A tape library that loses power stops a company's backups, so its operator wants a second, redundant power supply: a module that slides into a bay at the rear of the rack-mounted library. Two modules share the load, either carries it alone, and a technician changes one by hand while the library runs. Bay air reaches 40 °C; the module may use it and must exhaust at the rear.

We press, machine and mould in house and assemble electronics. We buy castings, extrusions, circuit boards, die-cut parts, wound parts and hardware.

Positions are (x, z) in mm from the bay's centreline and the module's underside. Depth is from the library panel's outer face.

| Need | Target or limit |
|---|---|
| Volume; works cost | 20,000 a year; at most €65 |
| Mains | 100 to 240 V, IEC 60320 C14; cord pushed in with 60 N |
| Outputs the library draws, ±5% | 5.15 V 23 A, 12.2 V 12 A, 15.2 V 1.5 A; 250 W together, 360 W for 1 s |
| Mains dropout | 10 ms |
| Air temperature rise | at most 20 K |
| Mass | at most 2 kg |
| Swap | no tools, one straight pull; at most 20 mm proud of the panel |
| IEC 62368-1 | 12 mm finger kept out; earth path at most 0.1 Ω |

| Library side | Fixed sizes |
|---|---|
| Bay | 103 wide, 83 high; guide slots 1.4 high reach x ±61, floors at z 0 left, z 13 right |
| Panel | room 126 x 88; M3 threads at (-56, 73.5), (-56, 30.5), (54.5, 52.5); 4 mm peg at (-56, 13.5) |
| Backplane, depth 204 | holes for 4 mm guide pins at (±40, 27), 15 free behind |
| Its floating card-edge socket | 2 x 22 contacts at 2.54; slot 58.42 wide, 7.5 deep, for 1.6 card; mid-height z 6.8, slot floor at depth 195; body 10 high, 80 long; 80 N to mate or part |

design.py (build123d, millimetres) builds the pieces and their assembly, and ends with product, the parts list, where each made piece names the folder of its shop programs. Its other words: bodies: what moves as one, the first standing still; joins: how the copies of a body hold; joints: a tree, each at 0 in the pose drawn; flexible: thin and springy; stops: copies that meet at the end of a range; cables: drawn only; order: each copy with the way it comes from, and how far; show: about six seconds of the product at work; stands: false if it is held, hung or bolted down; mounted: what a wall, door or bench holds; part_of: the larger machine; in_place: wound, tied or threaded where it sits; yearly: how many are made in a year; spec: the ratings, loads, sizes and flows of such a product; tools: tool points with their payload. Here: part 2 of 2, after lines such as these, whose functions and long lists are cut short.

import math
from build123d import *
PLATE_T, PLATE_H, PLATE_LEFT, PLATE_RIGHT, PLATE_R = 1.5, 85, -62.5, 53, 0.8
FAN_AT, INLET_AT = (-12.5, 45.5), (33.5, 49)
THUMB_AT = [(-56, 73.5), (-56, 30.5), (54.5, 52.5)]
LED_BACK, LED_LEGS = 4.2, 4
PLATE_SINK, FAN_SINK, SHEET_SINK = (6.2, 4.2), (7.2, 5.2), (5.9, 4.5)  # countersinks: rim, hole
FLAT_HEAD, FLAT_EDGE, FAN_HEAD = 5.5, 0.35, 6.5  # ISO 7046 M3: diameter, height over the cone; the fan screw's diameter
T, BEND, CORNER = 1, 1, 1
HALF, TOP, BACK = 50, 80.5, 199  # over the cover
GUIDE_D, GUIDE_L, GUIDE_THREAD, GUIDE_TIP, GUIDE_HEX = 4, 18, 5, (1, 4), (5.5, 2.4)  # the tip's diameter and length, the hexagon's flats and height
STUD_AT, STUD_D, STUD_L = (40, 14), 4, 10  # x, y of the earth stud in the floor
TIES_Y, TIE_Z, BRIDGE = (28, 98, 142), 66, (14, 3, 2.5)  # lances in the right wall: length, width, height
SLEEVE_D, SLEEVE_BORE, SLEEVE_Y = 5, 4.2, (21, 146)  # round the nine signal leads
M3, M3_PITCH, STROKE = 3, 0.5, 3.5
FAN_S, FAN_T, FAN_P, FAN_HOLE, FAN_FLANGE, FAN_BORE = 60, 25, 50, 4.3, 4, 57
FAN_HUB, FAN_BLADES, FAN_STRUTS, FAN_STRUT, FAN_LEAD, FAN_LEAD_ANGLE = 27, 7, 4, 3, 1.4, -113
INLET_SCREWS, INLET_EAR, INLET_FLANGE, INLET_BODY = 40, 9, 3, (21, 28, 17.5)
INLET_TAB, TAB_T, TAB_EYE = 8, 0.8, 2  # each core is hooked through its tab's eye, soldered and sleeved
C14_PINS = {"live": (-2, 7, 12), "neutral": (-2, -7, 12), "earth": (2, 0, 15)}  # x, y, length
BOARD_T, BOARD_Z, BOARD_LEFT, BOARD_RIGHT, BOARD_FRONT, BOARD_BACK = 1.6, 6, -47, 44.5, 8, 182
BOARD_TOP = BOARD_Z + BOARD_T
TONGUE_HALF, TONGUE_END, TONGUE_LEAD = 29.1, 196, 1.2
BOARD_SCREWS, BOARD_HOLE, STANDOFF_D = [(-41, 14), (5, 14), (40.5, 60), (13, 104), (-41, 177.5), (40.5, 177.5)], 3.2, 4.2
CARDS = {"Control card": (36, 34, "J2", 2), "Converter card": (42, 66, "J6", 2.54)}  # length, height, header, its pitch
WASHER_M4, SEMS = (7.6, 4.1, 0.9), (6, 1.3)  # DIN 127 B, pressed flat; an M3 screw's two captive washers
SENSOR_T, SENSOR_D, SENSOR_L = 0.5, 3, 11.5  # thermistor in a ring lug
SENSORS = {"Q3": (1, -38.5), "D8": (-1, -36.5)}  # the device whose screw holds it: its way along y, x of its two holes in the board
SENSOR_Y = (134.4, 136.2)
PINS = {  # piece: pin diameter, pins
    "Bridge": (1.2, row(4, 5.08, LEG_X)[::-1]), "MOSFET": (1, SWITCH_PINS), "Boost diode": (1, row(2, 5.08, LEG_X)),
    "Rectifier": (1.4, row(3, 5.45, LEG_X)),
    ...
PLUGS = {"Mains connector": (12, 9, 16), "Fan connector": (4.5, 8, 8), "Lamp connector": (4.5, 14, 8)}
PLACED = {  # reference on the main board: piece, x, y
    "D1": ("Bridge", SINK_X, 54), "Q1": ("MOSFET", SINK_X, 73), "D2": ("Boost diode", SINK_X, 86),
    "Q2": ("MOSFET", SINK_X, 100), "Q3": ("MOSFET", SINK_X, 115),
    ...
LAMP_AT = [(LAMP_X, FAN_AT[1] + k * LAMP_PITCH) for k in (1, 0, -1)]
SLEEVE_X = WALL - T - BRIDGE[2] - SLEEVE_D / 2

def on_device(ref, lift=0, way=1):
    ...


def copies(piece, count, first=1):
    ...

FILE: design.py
def each(names, way, travel=15):
    return {"put": names, "from": way, "travel": travel}


def lead(d, colour, *points):
    return {"d": d, "finish": f"{colour} plastic", "through": [["frame", list(at), list(way)] for at, way in points]}


def plug_top(ref, pin):
    piece, x, y = PLACED[ref]
    u, v = PINS[piece][1][pin]
    return (x + u, y + v, BOARD_TOP + PLUGS[piece][2]), (0, 0, -1)

def inlet_tab(pin):
    x, z, _ = C14_PINS[pin]
    return (INLET_AT[0] + x, INLET_BODY[2] + INLET_TAB, INLET_AT[1] + z), (0, 1, 0)


def harness(k):
    """One of nine signal leads: between fan and cover, then through the sleeve along the right wall, past the mains parts."""
    u, v = (1.05 * (n - 1) for n in divmod(k, 3))
    over = [((x, 7 + 1.1 * k / 2, TOP - T - 1.3 - 1.1 * (k % 2)), (1, 0, 0)) for x in (-10, 30)]
    return over + [((SLEEVE_X + u, y, TIE_Z + v), (0, 1, 0)) for y in SLEEVE_Y]


def sensor_lead(ref, k):
    way, x = SENSORS[ref]
    end = (on_device(ref, way=way) * Pos(SENSOR_L, k - 0.5, SENSOR_D / 2)).position
    return lead(0.8, "black", (end, (0, way, -0.3)), ((x + 1.5 * way, 130 + k, 17), (0, 0, -1)), ((x, SENSOR_Y[k], BOARD_TOP), (0, 0, -1)))


def lamp_lead(k):
    x, z = LAMP_AT[k // 2]
    y = 11 + 1.1 * k
    return lead(1, ("white", "black", "orange", "purple", "red", "black")[k], ((x, LED_BACK + LED_LEGS, z + (1.27, -1.27)[k % 2]), (0, 1, 0)),
                ((x + 1, y, 64), (0, 0, 1)), ((x + 1, y, 74), (0, 0, 1)), ((x + 6, y, TOP - T - 1.8), (1, 0, 0)), *harness(k + 3), plug_top("J4", k))


def fan_lead(k):
    tip = Vector(FAN_S / 2 + 3, 0).rotate(Axis.Z, -FAN_LEAD_ANGLE)
    return lead(1, ("red", "black", "white")[k], ((FAN_AT[0] + tip.X, PLATE_T + FAN_LEAD / 2, FAN_AT[1] + tip.Y), (0, 0.7, 0.7)), *harness(k), plug_top("J3", k))


def screw_thread(d, pitch, start, length):
    return [{"male": True, "d": d, "pitch": pitch, "from": [0, 0, -start], "to": [0, 0, -length]}]


def flat_screw(length, sink, kind, finish):
    top = (FLAT_HEAD - sink[0]) / 2 + FLAT_EDGE
    return {"bought": f"countersunk screw M3 x {length}, ISO 7046 head, {kind}", "material": "steel", "finish": finish,
            "threads": screw_thread(M3, M3_PITCH, (sink[0] - M3) / 2, length - top)}


def pan_screw(length, washers="spring and plain washers"):
    return {"bought": f"SEMS pan head screw M3 x {length}, cross recess, with captive {washers}", "material": "steel", "finish": "zinc steel",
            "threads": screw_thread(M3, M3_PITCH, 0, length - SEMS[1])}


STEP_DOWN = "point-of-load module 12 V to 5.15 V 40 A, 33 x 13.5, with heat sink, trim and current limit, 6 W"
FAN = "axial fan 60 x 60 x 25, 12 V 3 W, 32 CFM 95 Pa, with speed signal"
CAPTIVE = "captive panel screw M3, spring-loaded, flare-in, with plastic cap, float 0.4"
INLET = "IEC 60320 C14 inlet, 10 A 250 V, flange behind the panel"
YELLOW_ZINC = "#a89850 zinc steel"
SHEET = {"material": "galvanised steel DX51D", "finish": "zinc steel"}
OUT, IN, ABOVE, BELOW, RIGHT, LEFT = [0, -1, 0], [0, 1, 0], [0, 0, 1], [0, 0, -1], [1, 0, 0], [-1, 0, 0]
THUMBS = list(enumerate(THUMB_AT, 1))
LAMPS = ["Blue LED-1", "Yellow LED-1", "Green LED-1"]
ON_SINKS = ["Bridge-1", *copies("MOSFET", 3), "Boost diode-1", *copies("Rectifier", 2)]
STANDING = [f"{piece}-1" for ref, (piece, _, _) in PLACED.items() if ref[0] in "LCTJ" and "header" not in piece]
TIES = copies("Cable tie", len(TIES_Y))

product = {
    "name": "Tape library redundant power supply",
    "yearly": 20000,
    "pieces": {
        "Faceplate": {"folder": "faceplate", "material": "steel DC01", "finish": YELLOW_ZINC},
        "Base": {"folder": "base", **SHEET},
        "Cover": {"folder": "cover", **SHEET},
        "End panel": {"folder": "end_panel", **SHEET},
        "Right rail": {"folder": "right_rail", **SHEET},
        "Left rail": {"folder": "left_rail", **SHEET},
        "Liner": {"folder": "liner", "material": "PC V0", "finish": "black plastic"},
        "Baffle": {"folder": "baffle", "material": "foam", "finish": "black foam"},  # a flame-retardant grade
        "Primary sink": {"folder": "primary_sink", "material": "aluminium 6063-T6", "finish": "aluminium"},
        "Secondary sink": {"folder": "secondary_sink", "material": "aluminium 6063-T6", "finish": "aluminium"},
        "Main board": {"folder": "main_board", "material": "FR4", "finish": "green plastic"},
        "Control card": {"folder": "control_card", "material": "FR4", "finish": "green plastic"},
        "Converter card": {"folder": "converter_card", "material": "FR4", "finish": "green plastic"},
        "Thumbscrew": {"bought": CAPTIVE, "material": "steel", "finish": "nickel", "grams": 1.2},
        "Cap": {"bought": CAPTIVE, "material": "PC-ABS V0", "finish": "#4f5590 plastic", "grams": 0.3},
        "Ferrule": {"bought": CAPTIVE, "material": "steel", "finish": "nickel", "grams": 0.7},
        "Fan frame": {"bought": FAN, "material": "PBT-GF30 V0", "finish": "black plastic", "grams": 38},
        "Fan rotor": {"bought": FAN, "material": "PBT-GF30 V0", "finish": "black plastic", "grams": 26},
        "Fan lead": {"bought": FAN, "material": "copper wire in PVC", "finish": "red plastic", "grams": 0.1},
        "Inlet": {"bought": INLET, "material": "PA6 V0", "finish": "black plastic", "grams": 9},
        "Inlet pin": {"bought": INLET, "material": "brass", "finish": "nickel", "grams": 1},
        "Inlet earth pin": {"bought": INLET, "material": "brass", "finish": "nickel", "grams": 1.2},
        "Lamp holder": {"bought": "snap-in panel holder for a 3 mm LED", "material": "PA6 V0", "finish": "black plastic", "grams": 0.1, "flexible": True},
        "Blue LED": {"bought": "LED 3", "finish": "#232a55 plastic"},
        "Yellow LED": {"bought": "LED 3", "finish": "#4d3f18 plastic"},
        "Green LED": {"bought": "LED 3", "finish": "#1d3d24 plastic"},
        "Fan screw": {"bought": "self-tapping countersunk fan screw 5 x 8, cross recess", "material": "steel", "finish": YELLOW_ZINC, "threads": screw_thread(5, -1.6, 1.2, 8)},
        "Inlet screw": flat_screw(10, PLATE_SINK, "six-lobe", YELLOW_ZINC),
        "Plate screw": flat_screw(5, PLATE_SINK, "six-lobe, serrated", "#26262a zinc steel"),
        "Cover screw": flat_screw(5, SHEET_SINK, "cross recess, serrated", "zinc steel"),
        "Wall screw": flat_screw(8, SHEET_SINK, "cross recess, serrated", "zinc steel"),
        "End screw": pan_screw(6, "toothed washer"),

        "Board screw": pan_screw(8),
        "Sink screw": pan_screw(10),
        "Device screw": pan_screw(12),
        "Guide pin": {"bought": "screw-in backplane guide pin 4 x 18, M3, with hexagon and locking patch", "material": "stainless steel", "finish": "stainless steel",
                      "threads": screw_thread(M3, M3_PITCH, 0, GUIDE_THREAD)},
        "Inlet nut": {"bought": "ISO10511 M3"},
        "Standoff": {"bought": "STANDOFF M3x6"},
        "Earth stud": {"bought": "STUD M4x10"},
        "Toothed washer": {"bought": "toothed lock washer DIN 6798 A, M4", "material": "spring steel", "finish": "zinc steel", "grams": 0.2},
        "Earth lug": {"bought": "crimp ring terminal M4, 0.5-1.5 mm2", "material": "copper, tinned", "finish": "tin", "grams": 0.7},
        "Earth washer": {"bought": "spring lock washer M4, DIN 127 B, 4.1 x 7.6 x 0.9", "material": "spring steel", "finish": "zinc steel", "grams": 0.2},
        "Earth nut": {"bought": "ISO4032 M4"},
        "Cable tie": {"bought": "cable tie 2.5 x 100, nylon, 80 N", "material": "pa66", "finish": "natural white nylon", "grams": 0.3, "flexible": True},
        "Sleeve": {"bought": "insulating sleeve 5 x 125, flame-retardant, 600 V", "material": "PVC", "finish": "black plastic", "grams": 1, "flexible": True},
        "Sink sensor": {"bought": "NTC thermistor 10k, insulated, in a ring lug M3, with sleeved leads", "material": "copper, tinned", "finish": "tin", "grams": 0.4},
        "Step-down module": {"bought": STEP_DOWN, "material": "FR4 and ferrite", "finish": "dark grey plastic", "grams": 10},
        "Module sink": {"bought": STEP_DOWN, "material": "aluminium", "finish": "aluminium", "grams": 3.4},
        "Bridge": {"bought": "bridge rectifier GBU 8 A 800 V, 7 W", "material": "epoxy", "finish": "black plastic", "grams": 4},
        "MOSFET": {"bought": "MOSFET 650 V 20 A, insulated TO-220F, 5.5 W", "material": "epoxy", "finish": "black plastic", "grams": 2},
        "Boost diode": {"bought": "SiC diode C3D06060F, 600 V 6 A, insulated TO-220F, 2 W", "material": "epoxy", "finish": "black plastic", "grams": 2},
        "Rectifier": {"bought": "dual Schottky rectifier 60 V 60 A, TO-247, 9 W", "material": "epoxy", "finish": "black plastic", "grams": 6},
        "Insulating pad": {"bought": "insulating thermal pad for TO-247, 0.3 mm", "material": "silicone", "finish": "grey rubber", "grams": 0.3},
        "Line choke": {"bought": "common-mode choke 2 x 6 mH 5 A", "material": "ferrite and copper", "finish": "copper", "grams": 18},
        "Boost choke": {"bought": "boost choke 800 uH 7 A", "material": "powder core and copper", "finish": "copper", "grams": 55},
        "Output choke": {"bought": "output choke 15 uH 30 A", "material": "powder core and copper", "finish": "copper", "grams": 60},
        "Bulk capacitor": {"bought": "electrolytic capacitor 330 uF 450 V, snap-in 30 x 40", "material": "aluminium", "finish": "dark brown plastic", "grams": 42},
        "Transformer": {"bought": "forward transformer ERL35, 55 : 5 turns, 100 kHz, reinforced insulation", "material": "ferrite and copper", "finish": "yellow plastic", "grams": 95},
        "Standby transformer": {"bought": "flyback transformer EE16, 13 V 0.5 A and 20 V bias, reinforced insulation", "material": "ferrite and copper", "finish": "yellow plastic", "grams": 8},
        "Gate transformer": {"bought": "gate-drive transformer EE10, 1 : 1, 1 mH", "material": "ferrite and copper", "finish": "yellow plastic", "grams": 2},
        "Mains connector": {"bought": "wire-to-board connector, 2 ways at 7.92, 250 V 10 A", "material": "PA6 V0", "finish": "white plastic", "grams": 1.5},
        "Fan connector": {"bought": "wire-to-board connector, 3 ways at 2.0", "material": "PA6 V0", "finish": "white plastic", "grams": 0.3},
        "Lamp connector": {"bought": "wire-to-board connector, 6 ways at 2.0", "material": "PA6 V0", "finish": "white plastic", "grams": 0.6},
        "Card header": {"bought": "right-angle pin header 1 x 9 at 2.0", "material": "brass in PBT V0", "finish": "black plastic", "grams": 0.5},
        "Converter header": {"bought": "right-angle pin header 2 x 16 at 2.54, 3 A a pin", "material": "brass in PBT V0", "finish": "black plastic", "grams": 2.5},
    },
    "bodies": {"frame": ["Base-1"], "rotor": ["Fan rotor-1"], **{f"thumbscrew {k}": [f"Thumbscrew-{k}", f"Cap-{k}"] for k, _ in THUMBS}},
    "joins": [["Right rail-1", "Base-1", "weld"], ["Left rail-1", "Base-1", "weld"],  # spot welds
              ["Liner-1", "Base-1", "glue"], ["Baffle-1", "Cover-1", "glue"],  # self-adhesive
              *[[name, "Base-1", "press"] for name in (*copies("Standoff", len(BOARD_SCREWS)), "Earth stud-1")],  # self-clinching: the sheet flows into a groove
              *[[f"Ferrule-{k}", "Faceplate-1", "stake"] for k, _ in THUMBS],  # flared
              *[[name, "Faceplate-1", "snap"] for name in copies("Lamp holder", 3)],
              *[[name, f"Lamp holder-{k}", "snap"] for k, name in enumerate(LAMPS, 1)],
              *[[name, "Main board-1", "solder"] for name in (*ON_SINKS, *STANDING, "Card header-1", "Converter header-1")],
              ["Card header-1", "Control card-1", "solder"], ["Converter header-1", "Converter card-1", "solder"], ["Step-down module-1", "Converter card-1", "solder"],
              *[[f"{piece}-1", "Main board-1", "glue"] for piece in ("Line choke", "Boost choke", "Output choke", "Bulk capacitor", "Transformer", *CARDS)],  # silicone
              *[[name, held, "tie"] for name in TIES for held in ("Base-1", "Sleeve-1")]],
    "joints": [{"name": "fan", "type": "hinge", "on": "frame", "moves": "rotor", "at": [FAN_AT[0], PLATE_T, FAN_AT[1]], "axis": IN},
               # free in its ferrule, where a spring holds it out; in the bay it screws seven turns into the library's nut, whose friction keeps it tight
               *[{"name": f"screw {k}", "type": "turn-slide", "on": "frame", "moves": f"thumbscrew {k}", "at": [x, 0, z], "axis": IN, "range": [0, STROKE]}
                 for k, (x, z) in THUMBS]],
    "stops": [{"joint": f"screw {k}.slide", "at": at, "between": [f"{piece}-{k}", f"Ferrule-{k}"]} for k, _ in THUMBS for at, piece in ((0, "Cap"), (STROKE, "Thumbscrew"))],
    # the mains and earth leads are 100 long or more, and are connected while the faceplate lies in front of the box
    "cables": [lead(2.4, "brown", inlet_tab("live"), ((33, 46, 68), (0, 1, 0.2)), ((33, 62, 55), (0, 0, -1)), ((32, 44, 40), (0, -1, -0.3)), plug_top("J1", 0)),
               lead(2.4, "blue", inlet_tab("neutral"), ((27, 44, 64), (-0.2, 1, 0.6)), ((22, 61, 54), (0, 0, -1)), ((23, 44, 38), (0, -1, -0.3)), plug_top("J1", 1)),
               lead(2.4, "#8db82a", inlet_tab("earth"), ((37, 40, 54), (0, 1, 0.5)), ((28, 54, 52), (-1, 0, 0)), ((14, 48, 48), (-0.3, -1, -0.5)),
                    ((19.5, 29, 33), (0.1, -1, -1)), ((19.5, 19, 14), (-0.2, -0.3, -1)), ((17, 15, 6), (0, -0.3, -1)), ((STUD_AT[0] - 17, STUD_AT[1], T + 2.65), (1, 0, 0))),
               *[fan_lead(k) for k in range(3)], *[lamp_lead(k) for k in range(6)], *[sensor_lead(ref, k) for ref in SENSORS for k in range(2)]],
    "order": [
        {"put": ["Base-1"]}, each(["Right rail-1"], RIGHT), each(["Left rail-1"], LEFT),
        each([*copies("Standoff", len(BOARD_SCREWS)), "Earth stud-1"], BELOW), each(["Liner-1"], ABOVE, 80),
        {"group": "primary", "steps": [{"put": ["Primary sink-1"]}, each(ON_SINKS[:5], RIGHT, 45), each(["Sink sensor-1"], RIGHT, 45),
                                       each([*copies("Sink screw", 4, 5), "Device screw-1"], RIGHT, 50)]},
        {"group": "secondary", "steps": [{"put": ["Secondary sink-1"]}, each(copies("Insulating pad", 2), RIGHT, 45), each(ON_SINKS[5:], RIGHT, 45),
                                         each(["Sink sensor-2"], RIGHT, 45), each(copies("Device screw", 2, 2), RIGHT, 50)]},
        {"group": "card", "steps": [{"put": ["Control card-1"]}, each(["Card header-1"], RIGHT)]},
        {"group": "converter", "steps": [{"put": ["Converter card-1"]}, each(["Step-down module-1", "Module sink-1"], RIGHT), each(["Converter header-1"], RIGHT)]},
        {"group": "board", "steps": [{"put": ["Main board-1"]}, each(["@card"], ABOVE), each(["@converter"], ABOVE), each(STANDING, ABOVE, 50),
                                     each(["@primary"], ABOVE, 50), each(["@secondary"], ABOVE, 50), each(copies("Sink screw", 4), BELOW)]},
        each(["@board"], ABOVE, 80), each(copies("Board screw", len(BOARD_SCREWS)), ABOVE, 80),
        *[{"group": f"captive {k}", "steps": [{"put": [f"{piece}-{k}" for piece in ("Ferrule", "Thumbscrew", "Cap")]}]} for k, _ in THUMBS],
        {"group": "front", "steps": [{"put": ["Faceplate-1"]}, *[each([f"@captive {k}"], OUT) for k, _ in THUMBS],
                                     each(copies("Lamp holder", 3), OUT), each(LAMPS, IN),
                                     each(["Fan frame-1", "Fan rotor-1", "Fan lead-1"], IN, 30), each(copies("Fan screw", 4), OUT),
                                     each(["Inlet-1", *copies("Inlet pin", 2), "Inlet earth pin-1"], IN, 30),
                                     each(copies("Inlet screw", 2), OUT), each(copies("Inlet nut", 2), IN, 30)]},
        *[each([name], ABOVE, 80) for name in ("Toothed washer-1", "Earth lug-1", "Earth washer-1", "Earth nut-1")],
        each(["@front"], OUT, 40), each(copies("Plate screw", 3), OUT),
        {"put": ["Sleeve-1"], "path": [[-3, 0, 0], [0, 0, 20]]}, {"put": TIES, "in_place": "tied"},  # after the leads are plugged in
        {"group": "lid", "steps": [{"put": ["Cover-1"]}, each(["Baffle-1"], BELOW, 70)]},
        each(["@lid"], ABOVE, 80), each(["Plate screw-4"], OUT), each(copies("Cover screw", 6), RIGHT), each(copies("Wall screw", 6), LEFT),
        each(["End panel-1"], IN, 40), each([*copies("End screw", 2), *copies("Guide pin", 2)], IN)],
    "show": [{"move": {f"screw {k}.slide": STROKE for k, _ in THUMBS} | {f"screw {k}.turn": 360 * STROKE / M3_PITCH for k, _ in THUMBS}, "seconds": 2},
             {"light": True, "seconds": 0.5},
             {"move": {"fan": 2880}, "seconds": 3.5, "steady": True}],
    "stands": False, "mounted": ["Faceplate-1"], "part_of": "tape library",  # the bay's guides also carry the rails
    # it takes 100 to 240 V, and draws 312 W at 100 V to give 250 W from its three outputs together (360 W for a second)
    "spec": {"volts": 230, "watts": 312,
             "air": {"in": IN, "watts": 62, "rise": 15},
             "mates": [["Inlet-1", "C14"], ["Faceplate-1", "fan 60 seat"]], "amps": {"Inlet pin-1": 4, "Inlet pin-2": 4},
             "loads": [{"on": "Cap-1", "newtons": 40, "way": OUT}, {"on": "Cap-3", "newtons": 40, "way": OUT},  # drawing the module out
                       {"on": "Main board-1", "newtons": 80, "way": OUT, "at": [0, TONGUE_END, BOARD_Z + BOARD_T / 2]},  # docking
                       {"on": "Inlet-1", "newtons": 60, "way": IN}],  # plugging the cord in
             # all three screws release it, and it is gripped by one cap on each side
             "swap": {"pull": OUT, "grip": "Cap-1", "release": "screw 1", "tools": False, "undo": copies("Thumbscrew", 3)},
             # the main board is live only in front of its barrier, with the legs of the parts there; its fingers carry 15.2 V at most
             "live": {"Main board-1": 385, "Control card-1": 385}},
}
